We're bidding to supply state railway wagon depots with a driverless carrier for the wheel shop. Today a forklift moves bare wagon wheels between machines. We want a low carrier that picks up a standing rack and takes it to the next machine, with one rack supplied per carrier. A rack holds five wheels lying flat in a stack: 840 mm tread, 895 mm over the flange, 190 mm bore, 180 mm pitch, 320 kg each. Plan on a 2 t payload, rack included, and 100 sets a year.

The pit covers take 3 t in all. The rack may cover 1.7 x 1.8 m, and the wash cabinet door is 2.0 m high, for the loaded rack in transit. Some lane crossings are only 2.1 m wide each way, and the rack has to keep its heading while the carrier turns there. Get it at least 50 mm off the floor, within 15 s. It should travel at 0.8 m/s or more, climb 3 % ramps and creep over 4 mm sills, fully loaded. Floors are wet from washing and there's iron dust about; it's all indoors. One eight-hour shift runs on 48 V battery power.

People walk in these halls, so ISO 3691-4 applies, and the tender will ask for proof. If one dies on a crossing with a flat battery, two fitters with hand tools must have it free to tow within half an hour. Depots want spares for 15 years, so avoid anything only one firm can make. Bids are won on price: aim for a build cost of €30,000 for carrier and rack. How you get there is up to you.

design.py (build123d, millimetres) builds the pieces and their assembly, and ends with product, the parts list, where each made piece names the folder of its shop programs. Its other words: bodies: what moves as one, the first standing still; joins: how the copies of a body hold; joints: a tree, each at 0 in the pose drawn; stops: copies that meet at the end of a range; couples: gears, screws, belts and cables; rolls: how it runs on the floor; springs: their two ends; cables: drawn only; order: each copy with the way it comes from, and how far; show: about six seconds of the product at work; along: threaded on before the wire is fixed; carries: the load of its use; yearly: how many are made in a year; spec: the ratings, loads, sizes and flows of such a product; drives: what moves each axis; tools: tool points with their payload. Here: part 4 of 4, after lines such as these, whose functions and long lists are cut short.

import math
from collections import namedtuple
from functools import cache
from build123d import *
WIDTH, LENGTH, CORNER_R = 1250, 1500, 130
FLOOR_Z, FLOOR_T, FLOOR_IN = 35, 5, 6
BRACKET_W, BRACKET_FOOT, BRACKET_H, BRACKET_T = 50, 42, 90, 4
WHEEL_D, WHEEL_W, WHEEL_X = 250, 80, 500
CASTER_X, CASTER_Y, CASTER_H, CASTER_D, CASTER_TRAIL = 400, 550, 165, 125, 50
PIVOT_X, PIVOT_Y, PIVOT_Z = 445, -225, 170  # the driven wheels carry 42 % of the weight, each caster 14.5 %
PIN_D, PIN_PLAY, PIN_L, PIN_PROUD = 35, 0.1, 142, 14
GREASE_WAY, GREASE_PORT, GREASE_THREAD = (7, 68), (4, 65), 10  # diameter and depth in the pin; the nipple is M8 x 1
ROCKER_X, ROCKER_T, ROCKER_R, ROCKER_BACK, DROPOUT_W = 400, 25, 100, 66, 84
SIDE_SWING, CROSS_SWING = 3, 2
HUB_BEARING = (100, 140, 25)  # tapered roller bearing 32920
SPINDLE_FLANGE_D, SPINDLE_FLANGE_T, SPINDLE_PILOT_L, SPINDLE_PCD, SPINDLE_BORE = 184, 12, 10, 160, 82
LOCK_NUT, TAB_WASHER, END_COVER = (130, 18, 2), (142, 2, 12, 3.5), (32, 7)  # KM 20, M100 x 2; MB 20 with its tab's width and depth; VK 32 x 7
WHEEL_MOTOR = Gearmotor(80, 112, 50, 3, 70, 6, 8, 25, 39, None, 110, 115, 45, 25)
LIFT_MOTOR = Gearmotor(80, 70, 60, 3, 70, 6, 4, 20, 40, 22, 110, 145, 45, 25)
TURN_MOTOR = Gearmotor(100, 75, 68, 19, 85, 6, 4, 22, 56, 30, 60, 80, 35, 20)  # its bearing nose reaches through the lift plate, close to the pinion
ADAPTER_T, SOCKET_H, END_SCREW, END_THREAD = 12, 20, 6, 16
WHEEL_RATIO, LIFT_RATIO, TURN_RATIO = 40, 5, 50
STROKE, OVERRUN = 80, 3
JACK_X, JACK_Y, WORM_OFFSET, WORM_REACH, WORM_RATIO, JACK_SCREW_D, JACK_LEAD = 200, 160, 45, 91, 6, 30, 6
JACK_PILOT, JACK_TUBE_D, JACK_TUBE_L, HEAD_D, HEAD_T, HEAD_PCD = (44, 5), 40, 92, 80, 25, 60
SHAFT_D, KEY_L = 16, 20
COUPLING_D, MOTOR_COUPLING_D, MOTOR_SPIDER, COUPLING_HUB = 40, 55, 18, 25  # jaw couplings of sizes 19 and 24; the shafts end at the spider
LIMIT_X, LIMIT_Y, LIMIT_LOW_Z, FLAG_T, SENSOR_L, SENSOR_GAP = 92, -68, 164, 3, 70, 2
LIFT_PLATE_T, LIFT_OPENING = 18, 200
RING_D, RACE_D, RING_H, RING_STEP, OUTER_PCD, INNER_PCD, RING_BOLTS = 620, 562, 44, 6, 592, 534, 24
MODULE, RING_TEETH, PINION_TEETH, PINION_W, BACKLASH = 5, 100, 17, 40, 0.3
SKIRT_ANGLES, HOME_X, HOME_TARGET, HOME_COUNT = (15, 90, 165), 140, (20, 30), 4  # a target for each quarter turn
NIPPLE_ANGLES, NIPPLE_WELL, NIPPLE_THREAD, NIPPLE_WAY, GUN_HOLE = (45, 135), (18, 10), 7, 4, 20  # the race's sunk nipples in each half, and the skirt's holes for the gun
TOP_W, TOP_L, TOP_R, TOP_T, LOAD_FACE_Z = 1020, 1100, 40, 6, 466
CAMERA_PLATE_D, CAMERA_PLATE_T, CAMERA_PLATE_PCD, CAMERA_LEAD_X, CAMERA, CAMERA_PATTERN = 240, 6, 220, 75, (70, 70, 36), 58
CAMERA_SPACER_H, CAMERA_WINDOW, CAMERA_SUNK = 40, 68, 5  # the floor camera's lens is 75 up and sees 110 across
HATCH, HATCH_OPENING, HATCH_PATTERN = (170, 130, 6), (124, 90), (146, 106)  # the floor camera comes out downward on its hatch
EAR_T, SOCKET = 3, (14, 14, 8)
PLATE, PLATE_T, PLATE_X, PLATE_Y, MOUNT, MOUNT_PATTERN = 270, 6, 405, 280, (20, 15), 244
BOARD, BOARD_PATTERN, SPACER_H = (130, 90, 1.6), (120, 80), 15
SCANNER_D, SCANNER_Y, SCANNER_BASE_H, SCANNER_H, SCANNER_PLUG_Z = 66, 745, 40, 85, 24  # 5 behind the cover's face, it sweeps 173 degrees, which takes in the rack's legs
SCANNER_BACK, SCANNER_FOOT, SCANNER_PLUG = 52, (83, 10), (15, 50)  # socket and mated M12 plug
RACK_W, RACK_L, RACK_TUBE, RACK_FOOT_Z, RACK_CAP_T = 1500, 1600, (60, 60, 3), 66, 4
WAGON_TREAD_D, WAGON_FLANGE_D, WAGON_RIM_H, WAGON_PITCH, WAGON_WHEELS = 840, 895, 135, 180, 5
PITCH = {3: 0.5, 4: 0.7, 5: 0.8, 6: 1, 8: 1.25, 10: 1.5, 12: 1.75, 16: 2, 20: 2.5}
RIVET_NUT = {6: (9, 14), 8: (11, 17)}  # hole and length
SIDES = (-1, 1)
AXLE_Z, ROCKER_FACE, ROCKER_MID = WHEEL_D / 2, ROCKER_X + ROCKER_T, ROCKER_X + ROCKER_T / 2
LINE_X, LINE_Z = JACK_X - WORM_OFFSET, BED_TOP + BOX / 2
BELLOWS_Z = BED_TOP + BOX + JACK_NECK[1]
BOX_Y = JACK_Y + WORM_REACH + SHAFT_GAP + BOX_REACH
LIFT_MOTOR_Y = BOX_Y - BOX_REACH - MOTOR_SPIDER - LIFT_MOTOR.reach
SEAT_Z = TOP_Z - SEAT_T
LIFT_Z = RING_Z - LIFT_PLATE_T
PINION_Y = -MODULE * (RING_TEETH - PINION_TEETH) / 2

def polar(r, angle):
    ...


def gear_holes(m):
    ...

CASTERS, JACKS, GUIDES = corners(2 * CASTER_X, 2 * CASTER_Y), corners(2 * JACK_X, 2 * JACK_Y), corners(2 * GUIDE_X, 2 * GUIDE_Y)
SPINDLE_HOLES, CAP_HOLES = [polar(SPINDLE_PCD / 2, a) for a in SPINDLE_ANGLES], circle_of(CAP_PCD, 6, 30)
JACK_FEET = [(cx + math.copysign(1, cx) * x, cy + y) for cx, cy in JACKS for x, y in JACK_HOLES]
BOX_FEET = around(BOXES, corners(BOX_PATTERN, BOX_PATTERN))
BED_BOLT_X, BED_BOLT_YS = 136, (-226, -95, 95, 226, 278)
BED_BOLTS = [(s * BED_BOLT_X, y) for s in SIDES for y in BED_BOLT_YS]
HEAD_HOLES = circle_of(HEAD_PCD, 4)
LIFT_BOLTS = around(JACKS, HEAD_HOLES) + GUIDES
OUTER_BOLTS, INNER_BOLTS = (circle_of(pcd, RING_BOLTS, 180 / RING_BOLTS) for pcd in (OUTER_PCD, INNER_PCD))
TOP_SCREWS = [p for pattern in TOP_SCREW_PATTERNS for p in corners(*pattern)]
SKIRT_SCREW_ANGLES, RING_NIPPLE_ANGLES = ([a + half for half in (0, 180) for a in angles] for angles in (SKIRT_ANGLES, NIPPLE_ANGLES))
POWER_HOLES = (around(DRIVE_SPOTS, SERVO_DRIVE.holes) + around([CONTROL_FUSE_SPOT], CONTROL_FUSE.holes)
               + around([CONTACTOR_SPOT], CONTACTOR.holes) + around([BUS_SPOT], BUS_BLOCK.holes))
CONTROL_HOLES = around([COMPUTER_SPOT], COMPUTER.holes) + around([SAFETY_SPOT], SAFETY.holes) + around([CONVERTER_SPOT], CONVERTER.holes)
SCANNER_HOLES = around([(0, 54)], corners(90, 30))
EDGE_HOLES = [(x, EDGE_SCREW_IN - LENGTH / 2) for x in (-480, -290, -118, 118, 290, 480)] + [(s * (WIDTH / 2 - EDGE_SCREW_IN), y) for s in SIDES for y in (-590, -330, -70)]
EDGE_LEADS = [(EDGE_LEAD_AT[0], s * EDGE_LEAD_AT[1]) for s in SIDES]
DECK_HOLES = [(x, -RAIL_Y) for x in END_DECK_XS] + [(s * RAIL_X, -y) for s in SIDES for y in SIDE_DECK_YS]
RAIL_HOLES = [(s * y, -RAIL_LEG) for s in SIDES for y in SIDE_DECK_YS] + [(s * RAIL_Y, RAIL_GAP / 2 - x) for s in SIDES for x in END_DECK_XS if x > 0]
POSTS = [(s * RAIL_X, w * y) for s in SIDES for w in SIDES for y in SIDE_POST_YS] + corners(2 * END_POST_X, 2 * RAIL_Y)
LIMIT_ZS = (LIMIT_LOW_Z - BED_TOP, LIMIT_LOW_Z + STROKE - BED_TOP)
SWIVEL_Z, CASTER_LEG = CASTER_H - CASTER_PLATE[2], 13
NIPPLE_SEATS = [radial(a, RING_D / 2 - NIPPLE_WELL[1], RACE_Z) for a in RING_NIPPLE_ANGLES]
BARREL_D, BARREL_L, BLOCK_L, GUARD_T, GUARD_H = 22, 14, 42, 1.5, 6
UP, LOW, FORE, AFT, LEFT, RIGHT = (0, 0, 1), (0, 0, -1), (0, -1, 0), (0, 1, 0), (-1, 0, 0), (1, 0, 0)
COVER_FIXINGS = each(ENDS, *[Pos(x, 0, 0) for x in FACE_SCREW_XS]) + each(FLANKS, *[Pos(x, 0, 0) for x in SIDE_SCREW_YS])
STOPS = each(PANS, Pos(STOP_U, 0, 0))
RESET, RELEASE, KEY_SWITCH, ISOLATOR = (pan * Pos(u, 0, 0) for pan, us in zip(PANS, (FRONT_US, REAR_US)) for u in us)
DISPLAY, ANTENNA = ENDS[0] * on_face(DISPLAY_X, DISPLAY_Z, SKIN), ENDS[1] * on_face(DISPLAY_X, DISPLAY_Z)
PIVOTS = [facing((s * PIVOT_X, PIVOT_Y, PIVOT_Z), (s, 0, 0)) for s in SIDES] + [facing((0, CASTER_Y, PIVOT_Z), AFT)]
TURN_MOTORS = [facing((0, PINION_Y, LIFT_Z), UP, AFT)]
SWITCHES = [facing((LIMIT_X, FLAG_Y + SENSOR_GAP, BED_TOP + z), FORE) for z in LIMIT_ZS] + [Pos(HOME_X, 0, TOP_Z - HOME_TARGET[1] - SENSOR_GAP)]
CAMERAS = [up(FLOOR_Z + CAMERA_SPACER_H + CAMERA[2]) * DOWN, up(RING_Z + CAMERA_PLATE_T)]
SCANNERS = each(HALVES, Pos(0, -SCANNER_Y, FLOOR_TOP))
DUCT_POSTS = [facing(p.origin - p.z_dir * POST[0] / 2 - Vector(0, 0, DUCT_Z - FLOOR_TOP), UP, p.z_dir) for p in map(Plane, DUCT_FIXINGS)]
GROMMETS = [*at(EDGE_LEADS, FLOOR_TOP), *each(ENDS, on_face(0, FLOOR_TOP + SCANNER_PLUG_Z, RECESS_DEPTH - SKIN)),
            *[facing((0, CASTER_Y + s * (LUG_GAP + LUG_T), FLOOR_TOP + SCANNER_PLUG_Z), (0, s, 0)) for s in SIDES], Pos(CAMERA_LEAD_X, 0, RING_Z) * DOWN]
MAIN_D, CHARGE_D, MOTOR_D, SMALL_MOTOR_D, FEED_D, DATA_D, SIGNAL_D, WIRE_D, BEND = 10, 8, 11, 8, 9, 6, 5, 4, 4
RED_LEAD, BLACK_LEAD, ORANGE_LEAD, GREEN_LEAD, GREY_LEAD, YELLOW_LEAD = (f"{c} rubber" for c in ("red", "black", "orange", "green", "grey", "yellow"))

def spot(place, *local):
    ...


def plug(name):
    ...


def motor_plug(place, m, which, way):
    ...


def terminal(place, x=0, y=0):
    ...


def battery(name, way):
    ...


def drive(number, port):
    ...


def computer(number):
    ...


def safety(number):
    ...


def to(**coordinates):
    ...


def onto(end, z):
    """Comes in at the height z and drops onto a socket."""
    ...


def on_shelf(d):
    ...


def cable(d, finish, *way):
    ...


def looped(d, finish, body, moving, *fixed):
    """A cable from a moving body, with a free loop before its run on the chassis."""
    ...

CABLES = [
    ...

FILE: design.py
    looped(SMALL_MOTOR_D, ORANGE_LEAD, "lift", (motor_plug(TURN_MOTORS[0], TURN_MOTOR, 0, LEFT), to(x=-30)), (-104, -10, on_shelf(SMALL_MOTOR_D)), to(y=46), to(x=-326), to(y=124, z=254), to(x=-435), *onto(drive(2, "motor"), 254)),
    looped(DATA_D, GREEN_LEAD, "lift", (motor_plug(TURN_MOTORS[0], TURN_MOTOR, 2, AFT), to(y=-130), to(z=262), to(x=-20)), (-88, -10, on_shelf(DATA_D)), to(y=64), to(x=-335), to(x=-455, y=150, z=208), *onto(drive(2, "encoder"), 208)),
    looped(SIGNAL_D, BLACK_LEAD, "lift", (motor_plug(TURN_MOTORS[0], TURN_MOTOR, 1, AFT), to(y=-112), to(z=350), to(x=105, y=20), to(y=90), to(z=325)), (195, 90, on_shelf(SIGNAL_D)), to(x=287), to(y=225, z=210), *onto(plug("turn brake"), 210)),
    # CAN and the drives' logic supply
    cable(DATA_D, GREY_LEAD, computer(5), to(z=240), to(x=290, y=430), to(x=-250), to(y=drive(4, "chain in").Y, z=210), *onto(drive(4, "chain in"), 210)),
    *[cable(SIGNAL_D, GREY_LEAD, drive(n, "chain out"), to(z=201), *onto(drive(n - 1, "chain in"), 201)) for n in (4, 3, 2)],
    # Stop circuit
    cable(SIGNAL_D, YELLOW_LEAD, safety(15), to(z=268), to(y=465), to(x=-550), to(y=drive(1, "stop in").Y, z=255), *onto(drive(1, "stop in"), 255)),
    *[cable(SIGNAL_D, YELLOW_LEAD, drive(n, "stop out"), to(z=201), *onto(drive(n + 1, "stop in"), 201)) for n in (1, 2, 3)],
    cable(SIGNAL_D, GREEN_LEAD, drive(1, "encoder out"), to(z=250), to(x=-455, y=250), to(y=310, z=285), to(y=452, z=279), to(x=450), to(y=280), *onto(safety(3), 279)),
    cable(SIGNAL_D, GREEN_LEAD, drive(3, "encoder out"), to(z=266), to(x=-250, y=430), to(x=420), to(y=280), *onto(safety(2), 266)),
    cable(SIGNAL_D, GREEN_LEAD, drive(2, "encoder out"), to(z=250), to(x=-410, y=260), to(y=456, z=268), to(x=safety(9).X), *onto(safety(9), 268)),
    cable(DATA_D, GREEN_LEAD, computer(4), to(z=186), *onto(safety(0), 186)),
    cable(DATA_D, YELLOW_LEAD, terminal(STOPS[0], -4), to(y=-600), to(x=380, y=-420, z=270), to(y=120), *onto(safety(6), 270)),
    cable(WIRE_D, GREY_LEAD, terminal(RESET), to(y=-665), to(x=terminal(STOPS[0], -12).X), terminal(STOPS[0], -12)),
    cable(DATA_D, YELLOW_LEAD, terminal(STOPS[1], 0, -10), to(y=635), to(x=safety(16).X), to(y=450, z=250), *onto(safety(16), 250)),
    cable(WIRE_D, YELLOW_LEAD, terminal(RELEASE, 0, -10), to(y=665), to(x=530), to(y=330), *onto(safety(10), 215)),
    cable(WIRE_D, GREY_LEAD, terminal(KEY_SWITCH), to(y=655), to(x=terminal(STOPS[1]).X), terminal(STOPS[1])),
    cable(DATA_D, YELLOW_LEAD, spot(SCANNERS[0], 0, SCANNER_BACK + SCANNER_PLUG[1], SCANNER_PLUG_Z), to(y=-590), to(x=85, y=-520), to(y=-325), to(z=160), to(x=360), to(z=282), to(y=100), to(x=470, y=130), *onto(safety(12), 282)),
    cable(DATA_D, YELLOW_LEAD, spot(SCANNERS[1], 0, SCANNER_BACK + SCANNER_PLUG[1], SCANNER_PLUG_Z), to(y=450), to(z=160), to(x=safety(17).X), to(y=330, z=195), *onto(safety(17), 195)),
    cable(WIRE_D, YELLOW_LEAD, (*EDGE_LEADS[0], FLOOR_Z), to(z=180), to(y=safety(13).Y), *onto(safety(13), 180)),
    cable(WIRE_D, YELLOW_LEAD, (*EDGE_LEADS[1], FLOOR_Z), to(z=180), to(y=safety(14).Y), *onto(safety(14), 180)),
    looped(WIRE_D, GREY_LEAD, "lift", (spot(SWITCHES[2], 0, 0, -SENSOR_L), to(z=335)), (215, 80, on_shelf(WIRE_D)), to(x=296), to(x=322, y=140, z=196), *onto(safety(1), 196)),
    cable(WIRE_D, GREY_LEAD, spot(SWITCHES[1], 0, 0, -SENSOR_L), to(y=46), to(x=160, z=on_shelf(WIRE_D)), to(x=330), to(x=360, y=130, z=214), *onto(safety(8), 214)),
    cable(WIRE_D, GREY_LEAD, spot(SWITCHES[0], 0, 0, -SENSOR_L), to(y=-5), to(y=30, z=on_shelf(WIRE_D)), to(y=58), to(x=320), to(x=400, y=120, z=186), to(x=440, y=150, z=204), *onto(safety(7), 204)),
    # Cameras, display and radio
    cable(DATA_D, GREEN_LEAD, spot(CAMERAS[0], CAMERA[0] / 2 + 10, 0, CAMERA[2] / 2), to(x=76), to(y=-100), to(x=100, z=46), to(y=70), to(x=40, y=160, z=93),  # slack for the hatch
          to(y=435), to(z=165), to(x=240), to(y=222), to(x=300), *onto(computer(6), 165)),
    looped(DATA_D, GREEN_LEAD, "lift", (spot(CAMERAS[1], CAMERA[0] / 2 + 10, 0, CAMERA[2] / 2), to(x=CAMERA_LEAD_X), to(z=365), to(y=45, z=330)), (195, 70, on_shelf(DATA_D)), to(x=308), *onto(computer(0), 206)),
    cable(DATA_D, GREY_LEAD, spot(DISPLAY, -30, 0, -26 - SOCKET[2]), to(y=-660), to(x=345), to(y=-560, z=252), to(y=20), to(x=360, y=140, z=255), *onto(computer(2), 255)),
    cable(SIGNAL_D, GREY_LEAD, battery("data", RIGHT), to(x=342), to(y=160), *onto(computer(7), 273)),
    cable(WIRE_D, BLACK_LEAD, spot(ANTENNA, 0, 0, -BARREL_L), to(y=718), to(x=345), to(y=670), to(y=600, z=285), to(x=386, y=420), *onto(computer(8), 285)),
]


# The product
def pick(piece, *numbers):
    return [f"{piece}-{n}" for n in numbers]


def lot(piece, count, which=0):
    """Count copies of a piece; which is the number of such lots before them."""
    return pick(piece, *range(which * count + 1, (which + 1) * count + 1))


def one_of(pieces, number):
    return [f"{piece}-{number}" for piece in pieces]


def joined(how, first, others):
    return [[first, other, how] for other in others]


def paired(how, firsts, seconds):
    return [[a, b, how] for a, b in zip(firsts, seconds)]


def put(names, way=UP, travel=60, path=None):
    return {"put": [names] if isinstance(names, str) else names, **({"path": path} if path else {"from": [round(v, 4) + 0 for v in way], "travel": travel})}


def singly(names, way=UP, travel=60):
    return [put(name, way, travel) for name in names]


def group(name, *steps):
    return {"group": name, "steps": [{"put": steps[0]["put"]}, *steps[1:]]}


def thread(male, d, start, end, pitch=None, spot=(0, 0)):
    return {"male": male, "d": d, "pitch": pitch or PITCH[d], "from": [*spot, start], "to": [*spot, end]}


def made(material, finish, *names, **more):
    return {name: {"folder": name.lower().replace(" ", "_"), "material": material, "finish": finish, **more} for name in names}


def bought(name, finish, grams, **more):
    return {"bought": name, "finish": finish, "grams": grams, **more}


def standard(name, *pieces, **more):
    return {piece: {"bought": name, **more} for piece in pieces}


MOTOR_PARTS = ("reducer", "planet carrier", "stator", "rotor", "brake", "encoder")


def gearmotor(prefix, m, name, grams):
    finishes = ("aluminium", "steel", "black paint", "steel", "dark grey paint", "black plastic")
    parts = {f"{prefix} {part}": bought(name, finish, g) for part, finish, g in zip(MOTOR_PARTS, finishes, grams)}
    parts[f"{prefix} reducer"]["threads"] = [thread(False, m.screw, 0, -14, spot=p) for p in gear_holes(m)]
    parts[f"{prefix} planet carrier"]["threads"] = [thread(False, END_SCREW, m.reach, m.reach - END_THREAD)]
    return parts


def motor(prefix, number=1, parts=MOTOR_PARTS):
    return [f"{prefix} {part}-{number}" for part in parts]


S235, S355, DC01 = "mild steel S235", "structural steel S355", "steel DC01"
ORANGE, BLACK, FRAME_GREY, RACK_GREY = "#ee5310 paint", "#17181a paint", "#2c2e31 paint", "#b4b6b6 paint"
CASTER = "twin wheel swivel caster 125 mm, polyurethane, 800 kg"
JACK = "worm gearbox lead screw jack 25 kN, Tr30 x 6, 6:1, with head flange and bellows"
BEVEL = "bevel gearbox 1:1, size 82, 40 N m rated, 60 N m peak"
SPLIT_COUPLING = "jaw coupling size 19 with split clamp hubs and keyways, 16 / 16, 21 N m rated, 42 N m peak"
SLEWING = "sealed four-point slewing bearing 620 x 492 x 50, 100 internal teeth of module 5, four sunk grease ports M8 x 1"
TAPERED = "tapered roller bearing 32920, 100 x 140 x 25"
CHARGER = "sprung charging collector, 2 poles, 60 V 60 A"
EARTHING = "antistatic earthing strap of conductive rubber, 20 x 2, under 10 kilohm, with a crimped lug for M5"
SCANNER = "safety laser scanner 24 V 4 W, Ethernet"
WIRING_DUCT = "slotted PVC wiring duct 60 x 60 with its lid, 400 long"
MAIN_SWITCH = "battery isolator switch 60 V 150 A"
STOP_SWITCH, PUSH_SWITCH = (f"{kind} 22 mm, two contacts, 24 V 3 A" for kind in ("emergency stop button", "push button"))
LOCK_SWITCH = "key switch 22 mm, three positions (run, off, tow), two contacts for run and two for tow, 24 V 3 A"
BARREL, BARREL_NUT = [thread(True, BARREL_D, 0, -BARREL_L, 1.5)], [thread(False, BARREL_D, 0, -BARREL_L - 1, 1.5)]

PIECES = {
    **made(S355, FRAME_GREY, "Floor plate", "Cross beam", "Spine", "Battery beam", "Side lug", "Rear lug", "Lift bed", "Side rocker", "Cross rocker", "Pivot boss", "Caster pad", "Buffer bar",
           "Lifting block"),
    **made(S235, FRAME_GREY, "Battery tray", "Post", "Duct post", "Fuse post", "Deck rail", "Cover bracket"),
    **made(DC01, FRAME_GREY, "Splash wall"),
    **made("phosphor bronze", "bronze", "Pivot bush"),
    **made("alloy steel 42CrMo4", "steel", "Pivot pin", threads=[thread(False, 8, PIN_L, PIN_L - GREASE_THREAD, 1)]),
    **made(S235, "zinc steel", "Keeper", "Motor angle", "Stop washer", "Limit flag", "Cable shelf", "Cable bridge", "Pinion washer"),

    **made(S235, "zinc steel", "Limit bracket", threads=[{"male": False, "d": 12, "pitch": 1, "from": [0, 0, z], "to": [0, BRACKET_T, z]} for z in LIMIT_ZS]),
    **made("steel C45", "blackened steel", "Spindle", "Hub", "Drive cap", "Link shaft", "Guide housing"),
    **made("hardened shaft steel", "chrome", "Guide post"),
    **made("case-hardening steel 16MnCr5", "steel", "Pinion"),
    **made(S355, BLACK, "Lift plate", threads=[thread(False, 12, LIFT_PLATE_T, 0, 1, (HOME_X, 0))]),
    **made(S355, BLACK, "Top plate", "Seat ring"),
    **made(S235, BLACK, "Top rim", "Home target", "Deck rib"),
    **made("rubber NR", "black rubber", "Load pad"),
    **made("acrylic", "clear", "Window", "Board cover"),
    **made(DC01, ORANGE, "Front cover", "Rear cover", "Corner cap", "Side cover"),
    **made(DC01, BLACK, "Deck", "Skirt", "Panel pan", "Rear pan", "Scanner hood"),
    **made("aluminium 6061-T6", "aluminium", "Power tray", "Control tray", "Camera plate", "Floor hatch"),
    **made("FR4", "green", "Brake board"),
    **made(S235, RACK_GREY, "Rack leg", "Rack cross tube", "Rack long tube", "Rack side tube", "Rack post", "Rack cap", "Rack gusset", "Leg gusset", "Rack seat",
           "Mast bearer", "Mast foot", "Mast", "Mast cap"),
    "Eye bolt": bought("high-strength lifting eye bolt M20, grade 80, working load 6 t in straight pull", "blackened steel", 450, threads=[thread(True, 20, 0, -30)]),
    "Wagon wheel": bought("freight wagon wheel 840 mm", "#56534f paint", 320000, prop=True, material="steel"),
    **gearmotor("Wheel", WHEEL_MOTOR, "servo gearmotor 48 V 1 kW 3000 rpm, planetary reducer 40:1 with splined shaft, 24 V stopping brake 4 N m 1.5 kJ, safety encoder", (2000, 1100, 3000, 1100, 1100, 250)),
    **gearmotor("Lift", LIFT_MOTOR, "servo gearmotor 48 V 1.5 kW 3000 rpm, planetary reducer 5:1, 24 V brake, multi-turn encoder", (1600, 700, 4000, 1500, 1100, 250)),
    **gearmotor("Turn", TURN_MOTOR, "servo gearmotor 48 V 400 W 3000 rpm, planetary reducer 50:1 for 4 kN on its shaft, 24 V brake, absolute multi-turn safety encoder", (2200, 1300, 900, 350, 400, 100)),
    "Caster plate": bought(CASTER, "zinc steel", 1500),
    "Caster fork": bought(CASTER, "zinc steel", 1400),
    "Caster wheels": bought(CASTER, "#a8432a plastic", 2600),
    "Tyre": bought("press-on tyre 250 x 80 x 190, polyurethane on a steel band", "#a8432a plastic", 4400),
    "Bearing cone": bought(TAPERED, "steel", 820),
    "Bearing cup": bought(TAPERED, "steel", 330),
    "Hub seal": bought("rotary shaft lip seal 115 x 140 x 12", "black rubber", 90, material="rubber NBR"),
    "Lock nut": bought("bearing lock nut KM 20, M100 x 2", "steel", 700, threads=[thread(False, HUB_BEARING[0], 0, LOCK_NUT[1], LOCK_NUT[2])]),
    "Tab washer": bought("bearing tab washer MB 20", "steel", 100),
    "End cover": bought("rubber-coated end cover VK 32 x 7", "black rubber", 10, material="rubber NBR"),
    "Buffer": bought("polyurethane stop buffer 30 x 15 with M8 stud", "#c9a23a plastic", 28, threads=[thread(True, 8, 0, -10)]),
    "Jack housing": bought(JACK, "#33507d paint", 3400),
    "Jack worm": bought(JACK, "steel", 550),
    "Jack worm wheel": bought(JACK, "bronze", 800),
    "Jack screw": bought(JACK, "steel", 1750, threads=[thread(False, 8, 0, -HEAD_T, spot=p) for p in HEAD_HOLES]),
    "Jack bellows": bought(JACK, "black rubber", 90, material="rubber NBR"),
    "Grease nipple": bought("grease nipple DIN 71412 A, M8 x 1", "zinc steel", 5, threads=[thread(True, 8, 0, -5.5, 1)]),
    "Bevel housing": bought(BEVEL, "#33507d paint", 2200),
    "Bevel through shaft": bought(BEVEL, "steel", 400),
    "Bevel side shaft": bought(BEVEL, "steel", 200),
    "Coupling": bought(SPLIT_COUPLING, "aluminium", 110),
    "Coupling cap": bought(SPLIT_COUPLING, "aluminium", 40),
    "Motor coupling": bought("jaw coupling size 24, clamp hubs with keyways, 20 / 16, 60 N m rated, 120 N m peak", "aluminium", 340),
    "Key": bought("parallel key DIN 6885 A 5 x 5 x 20", "steel", 4),
    "Guide bush": bought("maintenance-free plain bush ISO 3547, 30 x 34 x 30, PTFE lining on sintered bronze and a steel back", "bronze", 46),
    "Wiper": bought("rod wiper 30 x 40 x 7", "black rubber", 10, material="rubber NBR"),
    "Slewing outer ring": bought(SLEWING, "blackened steel", 15900,
                                 threads=[{"male": False, "d": 8, "pitch": 1, "from": list(seat.position), "to": list(spot(seat, 0, 0, -NIPPLE_THREAD))} for seat in NIPPLE_SEATS]),
    "Slewing inner ring": bought(SLEWING, "blackened steel", 18000, threads=[thread(False, 10, RING_H + RING_STEP, RING_H + RING_STEP - 22, spot=p) for p in INNER_BOLTS]),
    "Battery": bought("lithium iron phosphate battery 48 V 80 Ah with protection (BMS), thermistors and fused charge relay", "#3a5f94 paint", 45000),
    "Battery slide": bought("self-adhesive UHMW-PE slide strip 50 x 2, cut to length and punched", "white plastic", 34),
    "Charge block": bought(CHARGER, "black plastic", 420),
    "Charge shoe": bought(CHARGER, "copper", 90),
    "Strap lug": bought(EARTHING, "zinc steel", 15),
    "Earthing strap": bought(EARTHING, "black rubber", 5, material="rubber NBR"),
    "Servo drive": bought("servo drive 48 V 40 A, 100 A peak, 24 V logic supply, CAN, safe stop 1 and safe torque off", "dark grey paint", 750),
    "Main fuse": bought("fuse 80 V 150 A in a covered holder", "black plastic", 120),
    "Control fuse": bought("fuse 58 V 10 A in a covered holder", "black plastic", 25),
    "Contactor": bought("contactor 60 V 200 A with precharge and mirror contact, 24 V coil with varistor", "black plastic", 450),
    "Bus block": bought("covered fuse and distribution block, 2 poles, 150 A, branch fuses 58 V 40, 20, 40 and 60 A", "grey plastic", 300),
    "Computer": bought("navigation computer 24 V 25 W with gyro, radio, Ethernet switch and CAN", "aluminium", 1100),
    "Safety controller": bought("safety controller 24 V 5 W, two channels, with speed and position monitor for three axes, and Ethernet", "yellow plastic", 450),
    "Converter": bought("DC converter 48 V to 24 V 240 W, fused", "aluminium", 450),
    "Horn": bought("horn 24 V 3 W", "black plastic", 150),
    "Scanner": bought(SCANNER, "#6c6f70 paint", 600, threads=[thread(False, 5, 0, 10, spot=p) for p in SCANNER_HOLES]),
    "Scanner optics": bought(SCANNER, "black plastic", 80),
    "Code camera": bought("code reading camera with ring light 24 V 4 W, Ethernet", "#33507d paint", 220),
    "Proximity switch": bought("inductive safety proximity switch M12 x 1, two channels, 24 V, range 4 mm", "brass", 30, threads=[thread(True, 12, 0, 8 - SENSOR_L, 1)]),
    "Safety edge": bought("hollow rubber safety edge on an aluminium carrier, formed to the outline, switching within 3 mm, 24 V", "black plastic", 1600),
    "Display": bought("touch display 4.3 inch 24 V 3 W", "#3f74d0 plastic", 230),
    "Stop button": bought(STOP_SWITCH, "#c81e22 plastic", 40, threads=BARREL),
    "Stop guard": bought("guard collar for a 22 mm emergency stop", "#c9bcb8 plastic", 25),
    "Push button": bought(PUSH_SWITCH, "black plastic", 20, threads=BARREL),
    "Key switch": bought(LOCK_SWITCH, "black plastic", 60, threads=BARREL),
    **{f"{kind} contacts": bought(name, "dark grey plastic", 35, threads=BARREL_NUT) for kind, name in (("Stop", STOP_SWITCH), ("Button", PUSH_SWITCH), ("Key", LOCK_SWITCH))},
    "Isolator knob": bought(MAIN_SWITCH, "#c81e22 plastic", 40, threads=BARREL),
    "Isolator body": bought(MAIN_SWITCH, "black plastic", 220, threads=BARREL_NUT),
    "Lamp": bought("LED status lamp 24 V 1 W, 22 mm", "#58c070 plastic", 25, threads=BARREL),
    "Antenna": bought("flat radio antenna 2.4 and 5 GHz", "black plastic", 60, threads=BARREL),
    "Panel nut": bought("panel nut M22 x 1.5", "black plastic", 3, threads=[thread(False, BARREL_D, 0, 5, 1.5)]),
    "Stud": bought("projection weld stud M4 x 10 with a 12 mm foot", "steel", 2, material=S235, threads=[thread(True, 4, 2, 12)]),
    "Tray mount": bought("vibration mount 20 x 15, M6 stud and M6 thread", "black plastic", 18, threads=[thread(True, 6, 0, -6), thread(False, 6, MOUNT[1], MOUNT[1] - 8)]),
    **{f"{use} nut": bought(f"rivet nut M{size}, flush head", "zinc steel", size - 2, material=S235, threads=[thread(False, size, 0, -RIVET_NUT[size][1])])
       for use, size in (("Deck", 6), ("Battery", 6), ("Duct", 6), ("Fuse", 6), ("Cover", 8), ("Bed", 8))},
    # The lid clips onto the duct; its hooks are left out
    "Duct": bought(WIRING_DUCT, "grey plastic", 170),
    "Duct lid": bought(WIRING_DUCT, "grey plastic", 60),
    "Grommet": bought("slit cable grommet for a 20 mm hole", "black rubber", 3, material="rubber NBR"),
    "Port plug": bought("blanking plug for a 60 mm hole", "black rubber", 14, material="rubber NBR"),
    "Cover spacer": bought("spacer sleeve 3.2 x 6 x 4, polyamide", "white plastic", 0.1),
    "Board spacer": bought("hexagon spacer M3 x 15, stud and thread", "brass", 3, threads=[thread(True, 3, 0, -6), thread(False, 3, SPACER_H, SPACER_H - 7.5)]),
    "Camera spacer": bought("hexagon spacer M4 x 40, stud and thread", "zinc steel", 12, threads=[thread(True, 4, 0, -HATCH[2]), thread(False, 4, CAMERA_SPACER_H, CAMERA_SPACER_H - 10)]),
    # The screws in the running gear, the lift and the turntable go in with medium-strength thread locker
    **standard("ISO4762 M3x12", "Board screw"),
    **standard("ISO4762 M4x8", "Horn screw"),
    **standard("ISO4762 M4x10", "Power unit screw", "Control unit screw"),
    **standard("ISO4762 M4x40", "Floor camera screw"),
    **standard("ISO4762 M4x45", "Camera screw"),
    **standard("ISO4762 M5x10", "Bridge screw"),
    **standard("ISO4762 M5x12", "Limit screw", "Flag screw", "Shelf screw"),
    **standard("ISO4762 M5x16", "Plate screw"),
    **standard("ISO4762 M6x12", "Tray screw"),
    **standard("ISO4762 M6x16", "Keeper screw", "Battery screw", "Pinion screw"),
    **standard("ISO4762 M6x20", "Lift reducer screw", "Guide screw", "Angle screw"),
    **standard("ISO4762 M6x25", "Wheel reducer screw"),
    **standard("ISO4762 M6x30", "Turn reducer screw"),
    **standard("ISO4762 M8x20", "Cap screw", "Stop screw"),
    **standard("ISO4762 M8x25", "Lift bolt"),
    **standard("ISO4762 M8x30", "Bed bolt"),
    **standard("ISO4762 M8x90", "Gearbox screw"),
    **standard("ISO4762 M10x25", "Inner ring bolt", finish="blackened steel"),
    **standard("ISO4762 M10x35", "Spindle screw", finish="blackened steel"),
    **standard("ISO4762 M10x45", "Outer ring bolt"),
    **standard("ISO4762 M12x25", "Caster screw"),
    **standard("ISO7380 M4x12", "Window screw"),
    **standard("ISO7380 M5x8", "Hood screw", "Strap screw"),
    **standard("ISO7380 M5x10", "Skirt screw", "Charge screw", "Edge screw", finish="blackened steel"),
    **standard("ISO7380 M5x12", "Scanner screw", "Hatch screw"),
    **standard("ISO7380 M6x16", "Deck screw", "Duct screw", "Fuse screw", finish="blackened steel"),
    **standard("ISO7380 M8x16", "Cover screw", finish="blackened steel"),
    **standard("ISO7380 M8x20", "Top screw", finish="blackened steel"),
    **standard("ISO10511 M4", "Stud nut"),
    **standard("ISO4035 M12x1", "Switch nut"),
    **standard("ISO2338 8x20", "Dowel", "Angle dowel", "Hatch dowel"),
}

HANDS, CORNER_NAMES = ("left", "right"), ("front left", "front right", "rear left", "rear right")
OUTWARD = (LEFT, RIGHT)
PIVOT_WAYS = DUCT_WAYS = (*OUTWARD, AFT)
CASTER_CARRIERS = ("left rocker", "right rocker", "cross rocker", "cross rocker")
FIXED_PARTS = ("reducer", "stator", "brake", "encoder")
CASTER_PARTS, JACK_PARTS = ("Caster plate", "Caster fork", "Caster wheels"), ("Jack housing", "Jack worm", "Jack worm wheel", "Jack screw", "Jack bellows")
RING_NIPPLES = [f"Grease nipple-{len(PIVOTS) + k + 1}" for k in range(len(NIPPLE_SEATS))]
BEVEL_PARTS = ("Bevel housing", "Bevel through shaft", "Bevel side shaft")
RACK = [*lot("Rack leg", 4), *lot("Rack cross tube", 5), *lot("Rack long tube", 4), *lot("Rack side tube", 2), *lot("Rack post", 12), *lot("Rack cap", 12),
        *lot("Rack gusset", 8), *lot("Leg gusset", 4), *lot("Rack seat", 4), *lot("Mast bearer", 2), "Mast foot-1", "Mast-1", "Mast cap-1", "Eye bolt-1", *lot("Wagon wheel", WAGON_WHEELS)]


def caster_mount(k):
    return [f"Caster pad-{k + 1}", f"Caster plate-{k + 1}", *lot("Caster screw", 4, k)]


BODIES = {
    "chassis": ["Floor plate-1"],
    **{f"{hand} rocker": [*one_of(("Side rocker", "Pivot boss", "Spindle", "Tab washer", "Lock nut"), k + 1), *lot("Pivot bush", 2, k), *caster_mount(k), *lot("Spindle screw", len(SPINDLE_HOLES), k),
                          *motor("Wheel", k + 1, FIXED_PARTS), *lot("Wheel reducer screw", WHEEL_MOTOR.screws, k), *lot("Bearing cone", 2, k)] for k, hand in enumerate(HANDS)},
    "cross rocker": ["Cross rocker-1", "Pivot boss-3", *lot("Pivot bush", 2, 2), *caster_mount(2), *caster_mount(3)],
    **{f"{hand} wheel": [*one_of(("Hub", "Tyre", "Hub seal", "Drive cap", "End cover", "Wheel planet carrier"), k + 1), *lot("Bearing cup", 2, k), *lot("Cap screw", 6, k)] for k, hand in enumerate(HANDS)},
    **{f"{hand} rotor": [f"Wheel rotor-{k + 1}"] for k, hand in enumerate(HANDS)},
    **{f"{corner} swivel": [f"Caster fork-{k + 1}"] for k, corner in enumerate(CORNER_NAMES)},
    **{f"{corner} caster": [f"Caster wheels-{k + 1}"] for k, corner in enumerate(CORNER_NAMES)},
    "lift": ["Lift plate-1", *lot("Jack screw", 4), *lot("Guide post", 4), *lot("Stop washer", 4), *lot("Stop screw", 4), *lot("Lift bolt", len(LIFT_BOLTS)), "Limit flag-1",
             *lot("Flag screw", 2), *motor("Turn", 1, FIXED_PARTS), *lot("Turn reducer screw", 4), "Slewing outer ring-1", *RING_NIPPLES, *lot("Dowel", 2), *lot("Outer ring bolt", RING_BOLTS),
             *lot("Skirt", 2), *lot("Skirt screw", 6), "Camera plate-1", *lot("Plate screw", 4), "Grommet-7", "Code camera-2", *lot("Camera screw", 4), "Proximity switch-3", "Switch nut-3"],
    **{f"{corner} nut": [f"Jack worm wheel-{k + 1}"] for k, corner in enumerate(CORNER_NAMES)},
    **{f"{hand} line": [*pick("Jack worm", k + 1, k + 3), f"Link shaft-{k + 1}", *lot("Key", 2, k), *lot("Coupling", 3, k), *lot("Coupling cap", 6, k), f"Bevel through shaft-{k + 1}"]
       for k, hand in enumerate(HANDS)},
    "cross line": [*lot("Bevel side shaft", 2), "Bevel through shaft-3", *pick("Coupling", 7, 8), *lot("Coupling cap", 4, 3)],
    "lift input": ["Bevel side shaft-3", "Motor coupling-1", "Lift planet carrier-1"],
    "lift rotor": ["Lift rotor-1"],
    "turntable": ["Slewing inner ring-1", "Top plate-1", "Seat ring-1", *lot("Top screw", len(TOP_SCREWS)), *lot("Top rim", 2), *lot("Home target", HOME_COUNT), *lot("Load pad", 4), "Window-1", "Port plug-1",
                  *lot("Window screw", 4), *lot("Inner ring bolt", RING_BOLTS), *lot("Dowel", 2, 1), *RACK],
    "pinion": ["Pinion-1", "Pinion washer-1", "Pinion screw-1", "Turn planet carrier-1"],
    "turn rotor": ["Turn rotor-1"],
}


def hinge(name, on, spot, axis, **more):
    return {"name": name, "type": "hinge", "on": on, "moves": name, "at": list(spot), "axis": list(axis), **more}


JOINTS = [
    # The rockers swing freely; the floor, under their wheels, sets them
    *[hinge(f"{hand} rocker", "chassis", (s * PIVOT_X, PIVOT_Y, PIVOT_Z), RIGHT, range=[-SIDE_SWING, SIDE_SWING], holds_by="load") for hand, s in zip(HANDS, SIDES)],
    hinge("cross rocker", "chassis", (0, CASTER_Y, PIVOT_Z), AFT, range=[-CROSS_SWING, CROSS_SWING], holds_by="load"),
    *[hinge(f"{hand} {part}", f"{hand} rocker", (s * x, 0, AXLE_Z), RIGHT) for hand, s in zip(HANDS, SIDES) for part, x in (("wheel", WHEEL_X), ("rotor", ROCKER_X - 80))],
    *[hinge(f"{corner} swivel", on, (x, y, SWIVEL_Z), UP) for corner, on, (x, y) in zip(CORNER_NAMES, CASTER_CARRIERS, CASTERS)],
    *[hinge(f"{corner} caster", f"{corner} swivel", (x, y + CASTER_TRAIL, CASTER_D / 2), RIGHT) for corner, (x, y) in zip(CORNER_NAMES, CASTERS)],
    {"name": "lift", "type": "slide", "on": "chassis", "moves": "lift", "at": [0, 0, LIFT_Z], "axis": list(UP), "range": [-STROKE, 0]},
    *[hinge(f"{corner} nut", "chassis", (x, y, LINE_Z), UP) for corner, (x, y) in zip(CORNER_NAMES, JACKS)],
    *[hinge(f"{hand} line", "chassis", (s * LINE_X, 0, LINE_Z), AFT) for hand, s in zip(HANDS, SIDES)],
    hinge("cross line", "chassis", (0, BOX_Y, LINE_Z), RIGHT),
    hinge("lift input", "chassis", (0, LIFT_MOTOR_Y, LINE_Z), AFT),
    hinge("lift rotor", "chassis", (0, 0, LINE_Z), AFT),
    hinge("turntable", "lift", (0, 0, SEAT_Z), UP),
    hinge("pinion", "lift", (0, PINION_Y, LIFT_Z), UP),
    hinge("turn rotor", "lift", (0, PINION_Y, LIFT_Z - 120), UP),
]


def geared(follows, drive, ratio, *between):
    return {"follows": follows, "drive": drive, "ratio": ratio, "between": list(between), "unit": True}


COUPLES = [
    *[geared(f"{hand} rotor", f"{hand} wheel", WHEEL_RATIO, *motor("Wheel", k + 1, ("rotor", "planet carrier"))) for k, hand in enumerate(HANDS)],
    *[geared(f"{corner} nut", "lift", -360 / JACK_LEAD, *one_of(("Jack worm wheel", "Jack screw"), k + 1)) for k, corner in enumerate(CORNER_NAMES)],
    *[geared(f"{hand} line", f"rear {hand} nut", s * WORM_RATIO, *one_of(("Jack worm", "Jack worm wheel"), k + 3)) for k, (hand, s) in enumerate(zip(HANDS, SIDES))],
    geared("cross line", "right line", 1, "Bevel side shaft-2", "Bevel through shaft-2"),
    geared("lift input", "cross line", 1, "Bevel side shaft-3", "Bevel through shaft-3"),
    geared("lift rotor", "lift input", LIFT_RATIO, "Lift rotor-1", "Lift planet carrier-1"),
    {"follows": "pinion", "drive": "turntable", "ratio": RING_TEETH / PINION_TEETH, "between": ["Pinion-1", "Slewing inner ring-1"]},
    geared("turn rotor", "pinion", TURN_RATIO, "Turn rotor-1", "Turn planet carrier-1"),
]

COUPLED = [pair for k in (1, 2) for pair in ((f"Jack worm-{k}", f"Link shaft-{k}"), (f"Link shaft-{k}", f"Jack worm-{k + 2}"), (f"Jack worm-{k + 2}", f"Bevel through shaft-{k}"))]
COUPLED += [("Bevel side shaft-1", "Bevel through shaft-3"), ("Bevel through shaft-3", "Bevel side shaft-2")]

# All welds are MAG fillets, but for the corner caps (TIG butt seams), the deck ribs and splash walls (stitched) and the studs (projection welded)
JOINS = [
    *joined("weld", "Floor plate-1", ["Cross beam-1", *lot("Spine", 2), *lot("Battery beam", 2), *lot("Rear lug", 2), *lot("Post", len(POSTS)), *lot("Cover bracket", len(COVER_FIXINGS))]),
    *joined("weld", "Floor plate-1", [*lot("Duct post", len(DUCT_POSTS)), "Fuse post-1", *lot("Buffer bar", 4), *lot("Splash wall", 2)]),
    *paired("weld", ["Cross beam-1", "Cross beam-1", *lot("Spine", 2)], lot("Lifting block", 4)),
    *joined("weld", "Cross beam-1", [*lot("Spine", 2), *lot("Battery beam", 2), *lot("Side lug", 4), *lot("Buffer bar", 4)]),
    *[j for k in (1, 2) for j in joined("weld", f"Spine-{k}", [*lot("Rear lug", 2), f"Buffer bar-{4 + k}"])],
    *[j for k in range(2) for j in joined("crimp", f"Spine-{k + 1}", lot("Bed nut", len(BED_BOLT_YS), k))],
    *joined("weld", "Battery tray-1", lot("Battery beam", 2)),
    *[[f"Deck rail-{1 + (x > 0)}", f"Post-{k + 1}", "weld"] for k, (x, _) in enumerate(POSTS)],
    *[j for k in range(2) for j in joined("crimp", f"Deck rail-{k + 1}", lot("Deck nut", len(RAIL_HOLES), k))],
    *joined("crimp", "Battery tray-1", lot("Battery nut", 2)),
    *joined("glue", "Battery tray-1", lot("Battery slide", 2)),
    *paired("crimp", lot("Duct post", len(DUCT_POSTS)), lot("Duct nut", len(DUCT_POSTS))),
    *joined("crimp", "Fuse post-1", lot("Fuse nut", 2)),
    *paired("crimp", lot("Cover bracket", len(COVER_FIXINGS)), lot("Cover nut", len(COVER_FIXINGS))),
    *paired("press", ["Floor plate-1", "Floor plate-1", *lot("Scanner hood", 2), *lot("Rear lug", 2), "Camera plate-1"], lot("Grommet", len(GROMMETS))),
    *paired("press", lot("Drive cap", 2), lot("End cover", 2)),
    *paired("weld", [*lot("Side rocker", 2), "Cross rocker-1"], lot("Pivot boss", 3)),
    *paired("weld", [*lot("Side rocker", 2), "Cross rocker-1", "Cross rocker-1"], lot("Caster pad", 4)),
    *[j for k in range(3) for j in joined("press", f"Pivot boss-{k + 1}", lot("Pivot bush", 2, k))],
    *[j for k in range(2) for j in joined("press", f"Hub-{k + 1}", [f"Tyre-{k + 1}", f"Hub seal-{k + 1}", *lot("Bearing cup", 2, k)])],
    *[j for k in range(4) for j in joined("press", f"Guide housing-{k + 1}", [*lot("Guide bush", 2, k), f"Wiper-{k + 1}"])],
    *[j for k in range(2) for j in joined("press", f"Link shaft-{k + 1}", lot("Key", 2, k))],
    *[j for k, shafts in enumerate(COUPLED) for j in joined("clamp", f"Coupling-{k + 1}", shafts) + paired("clamp", lot("Coupling cap", 2, k), shafts)],
    *joined("press", "Lift bed-1", lot("Angle dowel", 2)),
    *joined("press", "Floor plate-1", lot("Hatch dowel", 2)),
    *joined("clamp", "Motor coupling-1", ["Lift planet carrier-1", "Bevel side shaft-3"]),
    *joined("press", "Slewing outer ring-1", lot("Dowel", 2)),
    *joined("press", "Slewing inner ring-1", lot("Dowel", 2, 1)),
    *joined("weld", "Top plate-1", [*lot("Top rim", 2), *lot("Home target", HOME_COUNT)]),
    *joined("press", "Top plate-1", ["Port plug-1"]),
    *joined("glue", "Top plate-1", lot("Load pad", 4)),
    *joined("weld", "Front cover-1", lot("Corner cap", 2)),
    *joined("weld", "Rear cover-1", lot("Corner cap", 2, 1)),
    *joined("weld", "Front cover-1", lot("Stud", 4) + lot("Stud", 4, 2)),
    *joined("weld", "Rear cover-1", lot("Stud", 4, 1)),
    *paired("weld", lot("Deck", 2), lot("Deck rib", 2)),
    *paired("weld", lot("Rack leg", 4), pick("Rack cross tube", 1, 1, 2, 2)),
    *paired("weld", lot("Rack leg", 4) * 2, pick("Rack long tube", 1, 4, 1, 4) + lot("Leg gusset", 4)),
    *paired("weld", pick("Rack long tube", 1, 4, 1, 4), lot("Leg gusset", 4)),
    *paired("weld", pick("Rack long tube", 2, 3, 2, 3), pick("Rack cross tube", 1, 1, 2, 2)),
    *paired("weld", lot("Rack long tube", 4) * 5, lot("Rack post", 12) + lot("Rack gusset", 8)),
    *paired("weld", lot("Rack post", 4) + lot("Rack post", 4, 2), lot("Rack gusset", 8)),
    *[j for row in range(3) for j in paired("weld", lot("Rack post", 4, row), ["Rack side tube-1", *pick("Rack cross tube", row + 3, row + 3), "Rack side tube-2"])],
    *[j for side in lot("Rack side tube", 2) for j in joined("weld", side, pick("Rack cross tube", 3, 4, 5))],
    *paired("weld", lot("Rack leg", 4) * 2 + lot("Rack side tube", 2) * 2, lot("Rack cap", 12)),
    *paired("weld", pick("Rack cross tube", 3, 3, 5, 5), lot("Rack seat", 4)),
    *paired("weld", lot("Mast bearer", 2) * 2, pick("Rack cross tube", 3, 5, 4, 4)),
    *joined("weld", "Mast foot-1", ["Rack cross tube-4", *lot("Mast bearer", 2), "Mast-1"]),
    *joined("weld", "Mast-1", ["Mast cap-1"]),
    *paired("rests", pick("Rack long tube", 2, 3, 2, 3), lot("Load pad", 4)),
    *joined("rests", "Wagon wheel-1", lot("Rack seat", 4)),
    *paired("rests", lot("Wagon wheel", WAGON_WHEELS)[1:], lot("Wagon wheel", WAGON_WHEELS)),
]


def back(way):
    return tuple(-v for v in way)


def caster_steps(k):
    return [put(one_of(CASTER_PARTS, k + 1), LOW), put(lot("Caster screw", 4, k), LOW, 160)]


def bush_steps(k):
    return [put(f"Pivot bush-{2 * k + 1}", PIVOT_WAYS[k]), put(f"Pivot bush-{2 * k + 2}", back(PIVOT_WAYS[k]))]


def pin_steps(k):
    return [put(f"Pivot pin-{k + 1}", PIVOT_WAYS[k], 300), put(f"Keeper-{k + 1}"), put([*lot("Keeper screw", 2, k), f"Grease nipple-{k + 1}"], PIVOT_WAYS[k], 30)]


def side_rocker_steps(k):
    """A wheel with its gearmotor is built on the bench and screwed to its rocker; the two go in together from above."""
    n, out, inward = k + 1, OUTWARD[k], back(OUTWARD[k])
    inner_bearing, outer_bearing = (one_of(("Bearing cone", "Bearing cup"), 2 * k + i) for i in (1, 2))
    return [
        group(f"hub {n}", put(f"Hub-{n}"), put(f"Tyre-{n}", out, 100), put(inner_bearing, inward), put(f"Hub seal-{n}", inward)),
        group(f"wheel drive {n}", put(f"Spindle-{n}"), put(motor("Wheel", n), inward, 180), put(lot("Wheel reducer screw", WHEEL_MOTOR.screws, k), out), put(f"@hub {n}", out, 120),
              put(outer_bearing, out, 80), put(f"Tab washer-{n}", out), put(f"Lock nut-{n}", out), put(f"Drive cap-{n}", out), put([*lot("Cap screw", 6, k), f"End cover-{n}"], out)),
        group(f"rocker {n}", put(f"Side rocker-{n}"), put(f"Pivot boss-{n}", out, 100), put(f"Caster pad-{n}", LOW), *bush_steps(k), *caster_steps(k),
              put(f"@wheel drive {n}", path=[(SIDES[k] * (SPINDLE_PILOT_L + 1), 0, 0), (0, 0, -WHEEL_D - 10)]), put(lot("Spindle screw", len(SPINDLE_HOLES), k), inward, 50)),
        put(f"@rocker {n}", UP, 400), *pin_steps(k),
    ]


def coupling_step(number, way):
    """The body comes down beside its shafts, passes under them and is lifted onto them."""
    return put(f"Coupling-{number}", path=[(0, 0, -SHAFT_D / 2 - 0.5), tuple(45 * v for v in way), (0, 0, 200)])


def line_steps(k):
    """Couples one side of the lift's train, whose jacks and gearboxes stand screwed down."""
    n = k + 1
    return [
        *[coupling_step(3 * k + i, back(OUTWARD[k])) for i in (1, 2, 3)], coupling_step(7 + k, FORE),
        put(pick("Coupling cap", 6 * k + 1, 6 * k + 4, 6 * k + 5, 6 * k + 6, 13 + 2 * k, 14 + 2 * k), UP, 200),
        group(f"link {n}", put(f"Link shaft-{n}"), put(lot("Key", 2, k), UP, 20)),
        put(f"@link {n}", UP, 200), put(pick("Coupling cap", 6 * k + 2, 6 * k + 3), UP, 200),
    ]


def guide_steps(k):
    n = k + 1
    return [
        group(f"guide {n}", put(f"Guide housing-{n}"), put(f"Guide bush-{2 * k + 1}", LOW, 90), put(f"Guide bush-{2 * k + 2}"), put(f"Wiper-{n}"),
              put(f"Guide post-{n}", UP, 140), put(f"Stop washer-{n}", LOW), put(f"Stop screw-{n}", LOW, 80)),
        put(f"@guide {n}", UP, 260), put(lot("Guide screw", 4, k), UP, 260),
    ]


def end_cover_steps(k, cover, pan, studs, heads, blocks, *more):
    n, out, inward = k + 1, (FORE, AFT)[k], (AFT, FORE)[k]
    return [
        group(f"panel {n}", put(pan), put(f"Stop guard-{n}", out), put([f"Stop button-{n}", *heads], out), put([f"Stop contacts-{n}", *blocks], inward)),
        group(f"cover {n}", put(cover), put(lot("Corner cap", 2, k)), put(studs, inward, 80), put(f"@panel {n}", inward, 160), put(lot("Stud nut", 4, k), inward, 30), *more),
        put(f"@cover {n}", out, 200), put(lot("Cover screw", 4, k), out, 30),
    ]


def side_cover_steps(k):
    n, out = k + 1, OUTWARD[k]
    return [
        group(f"side {n}", put(f"Side cover-{n}"), put(f"Lamp-{n}", out), put(f"Panel nut-{n}", back(out))),
        put(f"@side {n}", out, 120), put(pick("Cover screw", *range(9 + 3 * k, 12 + 3 * k)), out, 30),
    ]


ORDER = [
    {"put": ["Floor plate-1"]}, put("Cross beam-1"), put(lot("Spine", 2), UP, 100), put(lot("Battery beam", 2), UP, 100), put(lot("Side lug", 4), UP, 100), put(lot("Rear lug", 2), UP, 100),
    put(lot("Lifting block", 4), UP, 120), put(lot("Splash wall", 2)), put(lot("Cover bracket", len(COVER_FIXINGS))), put("Battery tray-1"), put(lot("Post", len(POSTS))), *singly(lot("Deck rail", 2)),
    put([*lot("Duct post", len(DUCT_POSTS)), "Fuse post-1"]), put(lot("Buffer bar", 6), UP, 100), put(lot("Buffer", 6)), put(lot("Deck nut", 2 * len(RAIL_HOLES)) + lot("Battery nut", 2), UP, 20),
    put(lot("Bed nut", len(BED_BOLTS)), UP, 20), put(lot("Hatch dowel", 2)), put(lot("Battery slide", 2)), put("Lift bed-1", UP, 220), put(lot("Bed bolt", len(BED_BOLTS)), UP, 220),
    *[put(f"Cover nut-{k + 1}", -Plane(p).y_dir, 20) for k, p in enumerate(COVER_FIXINGS)], *[put(lot("Duct nut", 2, k), way, 20) for k, way in enumerate(DUCT_WAYS)],
    put(lot("Fuse nut", 2), LEFT, 20), put(lot("Grommet", 2), UP, 10), put("Grommet-5", FORE, 10), put("Grommet-6", AFT, 10),
    *side_rocker_steps(0), *side_rocker_steps(1),
    group("rocker 3", put("Cross rocker-1"), put("Pivot boss-3", AFT, 100), put(lot("Caster pad", 2, 1), LOW), *bush_steps(2), *caster_steps(2), *caster_steps(3)),
    put("@rocker 3", UP, 400), *pin_steps(2),
    put("Cable bridge-1", UP, 300), put(lot("Bridge screw", 2), UP, 300),
    *[put(one_of(JACK_PARTS, n), UP, 320) for n in (1, 2, 3, 4)], *[put(one_of(BEVEL_PARTS, n), UP, 320) for n in (1, 2, 3)],
    put(lot("Gearbox screw", len(JACK_FEET + BOX_FEET)), UP, 250), *line_steps(0), *line_steps(1),
    group("lift motor", put("Motor angle-1"), put(motor("Lift"), FORE), put(lot("Lift reducer screw", 4), AFT, 80), put("Motor coupling-1", AFT)),
    put("@lift motor", path=[(0, -COUPLING_HUB - 5, 0), (0, 0, 300)]), put(lot("Angle dowel", 2), UP, 250), put(lot("Angle screw", 4), UP, 250),
    *[step for k in range(4) for step in guide_steps(k)],
    group("limits", put("Limit bracket-1"), put(lot("Proximity switch", 2), FORE, 80), put(lot("Switch nut", 2), AFT, 70)),
    put("@limits", UP, 250), put(lot("Limit screw", 2), UP, 250),
    put(lot("Cable shelf", 2), UP, 250), put(lot("Shelf screw", 4), UP, 250), put(lot("Tray mount", 8)), put("Horn-1", UP, 320), put(lot("Horn screw", 2), UP, 320),
    *[step for k, way in enumerate(DUCT_WAYS) for step in (put(f"Duct-{k + 1}", UP, 120), put(lot("Duct screw", 2, k), way, 80), put(f"Duct lid-{k + 1}", path=[tuple(Vector(way) * 4), (0, 0, 120)]))],
    group("lift plate", put("Lift plate-1"), put(motor("Turn"), LOW), put(lot("Turn reducer screw", 4)), put("Pinion-1"), put("Pinion washer-1"), put("Pinion screw-1"),
          put("Limit flag-1", LOW), put(lot("Flag screw", 2), LOW, 140), put("Proximity switch-3", UP, 80), put("Switch nut-3"), put("Camera plate-1"), put(lot("Plate screw", 4)),
          put("Grommet-7", LOW, 10), put("Code camera-2"), put(lot("Camera screw", 4))),
    put("@lift plate", UP, 260), put(lot("Lift bolt", len(LIFT_BOLTS)), UP, 100),
    # The dowels are pressed in on the bench, each ring backed by the anvil, so that no force goes through the balls
    group("slewing ring", put(["Slewing outer ring-1", "Slewing inner ring-1"]), put(lot("Dowel", 2), LOW), put(lot("Dowel", 2, 1))),
    put("@slewing ring", UP, 80), put(lot("Outer ring bolt", RING_BOLTS)),
    *[put(nipple, (*polar(1, a), 0), 30) for nipple, a in zip(RING_NIPPLES, RING_NIPPLE_ANGLES)],
    put("Seat ring-1"), put(lot("Inner ring bolt", RING_BOLTS)),
    group("top", put("Top plate-1"), *singly(lot("Top rim", 2), LOW), put(lot("Home target", HOME_COUNT), LOW), put(lot("Load pad", 4)), put("Window-1"), put(lot("Window screw", 4))),
    put("@top"), put([*lot("Top screw", len(TOP_SCREWS)), "Port plug-1"]),
    # What follows goes in with the top in place, and comes out the same way for service
    group("tray 1", put("Power tray-1"), put([*lot("Servo drive", 4), "Control fuse-1", "Contactor-1", "Bus block-1"]), put(lot("Power unit screw", len(POWER_HOLES)), UP, 130)),
    group("tray 2", put("Control tray-1"), put(lot("Board spacer", 4)), put("Brake board-1"), put(lot("Cover spacer", 4)), put("Board cover-1"), put(lot("Board screw", 4)),
          put(["Computer-1", "Safety controller-1", "Converter-1"]), put(lot("Control unit screw", len(CONTROL_HOLES)), UP, 110)),
    *[step for k, s in enumerate(SIDES) for step in (put(f"@tray {k + 1}", path=[(0, 0, 100), (0, 50, 0), (s * 420, 0, 0)]), put(lot("Tray screw", 4, k), path=[(0, 0, 290), (s * 420, 0, 0)]))],
    put("Skirt-1", AFT, LENGTH / 2), put("Skirt-2", FORE, LENGTH / 2), *[put(f"Skirt screw-{k + 1}", (*polar(1, a), 0), 20) for k, a in enumerate(SKIRT_SCREW_ANGLES)],
    put(["Charge block-1", *lot("Charge shoe", 2)], LOW), put(lot("Charge screw", 4), LOW, 20),
    put(["Strap lug-1", "Earthing strap-1"], LOW), put("Strap screw-1", LOW, 20),
    group("floor camera", put("Floor hatch-1"), put(lot("Camera spacer", 4)), put("Code camera-1"), put(lot("Floor camera screw", 4))),
    put("@floor camera", LOW, 100), put(lot("Hatch screw", 4), LOW, 20),
    put("Main fuse-1", path=[(-10, 0, 0), (0, 0, 90)]), put(lot("Fuse screw", 2), path=[(-52, 0, 0), (0, 0, 110), (-260, 0, 0)]),
    *[step for k, out in enumerate((FORE, AFT)) for step in (put(f"Scanner hood-{k + 1}", out, 140), put(lot("Hood screw", 4, k), path=[(0, 0, 100), (0, 130 * out[1], 0)]),
                                                             put(f"Grommet-{k + 3}", out, 10), put(one_of(("Scanner", "Scanner optics"), k + 1), out, 140))],
    put("Battery-1", FORE, 420), put(lot("Battery screw", 2), UP, 220),
    put(lot("Scanner screw", 8), LOW, 20), put(lot("Safety edge", 2), LOW, 50), put(lot("Edge screw", 2 * len(EDGE_HOLES)), LOW, 20),
    *end_cover_steps(0, "Front cover-1", "Panel pan-1", lot("Stud", 4) + lot("Stud", 4, 2), ["Push button-1"], ["Button contacts-1"], put("Display-1", AFT), put(lot("Stud nut", 4, 2), AFT, 40)),
    *end_cover_steps(1, "Rear cover-1", "Rear pan-1", lot("Stud", 4, 1), ["Push button-2", "Key switch-1", "Isolator knob-1"], ["Button contacts-2", "Key contacts-1", "Isolator body-1"],
                     put("Antenna-1", AFT), put("Panel nut-3", FORE)),
    *side_cover_steps(0), *side_cover_steps(1),
    *[step for n, s in zip((1, 2), SIDES) for step in (group(f"deck {n}", put(f"Deck-{n}"), put(f"Deck rib-{n}", LOW)), put(f"@deck {n}", path=[(0, 0, 25), (0, s * LENGTH / 2, 0)]))],
    put(lot("Deck screw", 2 * len(DECK_HOLES))),
    group("rack", put("Rack long tube-1"), put(pick("Rack leg", 1, 3), LEFT), put(lot("Rack cross tube", 2)), put(pick("Rack leg", 2, 4), RIGHT), put(pick("Rack long tube", 2, 3, 4)),
          put(lot("Rack cap", 4), LOW), put(lot("Rack cap", 4, 1)), put(lot("Leg gusset", 4), LOW), put(lot("Rack post", 12)), put(lot("Rack side tube", 2)),
          put(pick("Rack cross tube", 3, 4, 5)), put(lot("Rack cap", 4, 2)), put(lot("Rack gusset", 8)), put(lot("Rack seat", 4)), put(lot("Mast bearer", 2)), put("Mast foot-1"),
          put("Mast-1"), put("Mast cap-1"), put("Eye bolt-1"), *singly(lot("Wagon wheel", WAGON_WHEELS), UP, 1100)),
    put("@rack", UP, 450),
]

ROLLING = [[f"{hand} wheel", f"Tyre-{k + 1}"] for k, hand in enumerate(HANDS)] + [[f"{corner} caster", f"Caster wheels-{k + 1}"] for k, corner in enumerate(CORNER_NAMES)]

product = {
    "name": "Under-ride lifting AGV, 2 t",
    "yearly": 100,
    "pieces": PIECES,
    "bodies": BODIES,
    "joins": JOINS,
    "joints": JOINTS,
    "couples": COUPLES,
    "stops": [*[{"joint": f"{hand} rocker", "at": s * SIDE_SWING, "between": [f"Side rocker-{k + 1}", f"Buffer-{2 * k + 1 + (s < 0)}"]} for k, hand in enumerate(HANDS) for s in SIDES],
              *[{"joint": "cross rocker", "at": s * CROSS_SWING, "between": ["Cross rocker-1", f"Buffer-{5 + (s > 0)}"]} for s in SIDES]],
    "springs": [{"copy": f"Jack bellows-{k + 1}", "from": ["chassis", [x, y, BELLOWS_Z]], "to": ["lift", [x, y, LIFT_Z - HEAD_T]]} for k, (x, y) in enumerate(JACKS)],
    "rolls": {"along": list(FORE), "wheels": ROLLING},
    # Wheels: 3.2 N m x 40 x 0.94. Lift: 4.8 N m x 5 at 1 mm a turn and 19 %. Turntable: 1.27 N m x 50 x 0.9 x 100 / 17 x 0.9.
    "drives": [
        *[{"joint": f"{hand} wheel", "by": motor("Wheel", k + 1, ("stator", "rotor")), "rated": 120, "peak": 240, "speed": 450, "brake": True} for k, hand in enumerate(HANDS)],
        {"joint": "lift", "by": motor("Lift", 1, ("stator", "rotor")), "rated": 28000, "peak": 50000, "speed": 8, "brake": True},
        {"joint": "turntable", "by": motor("Turn", 1, ("stator", "rotor")), "rated": 300, "peak": 500, "speed": 30, "brake": True},
    ],
    "tools": [{"on": "Top plate-1", "at": [0, 0, LOAD_FACE_Z], "payload_kg": 2000}],
    "carries": [{"on": lot("Load pad", 4), "newtons": 19620}],
    "cables": CABLES,
    "order": ORDER,
    "show": [
        {"move": {"roll": 600}, "seconds": 1.5},
        {"move": {"turntable": 90}, "seconds": 1.5},
        {"move": {"lift": -RACK_FOOT_Z}, "seconds": 1.2},
        {"move": {"lift": 0}, "seconds": 1.2},
        {"move": {"turntable": 0, "roll": 0}, "seconds": 1.5},
    ],
    "spec": {"grams": 670000, "volts": 48, "run_hours": 8},
}
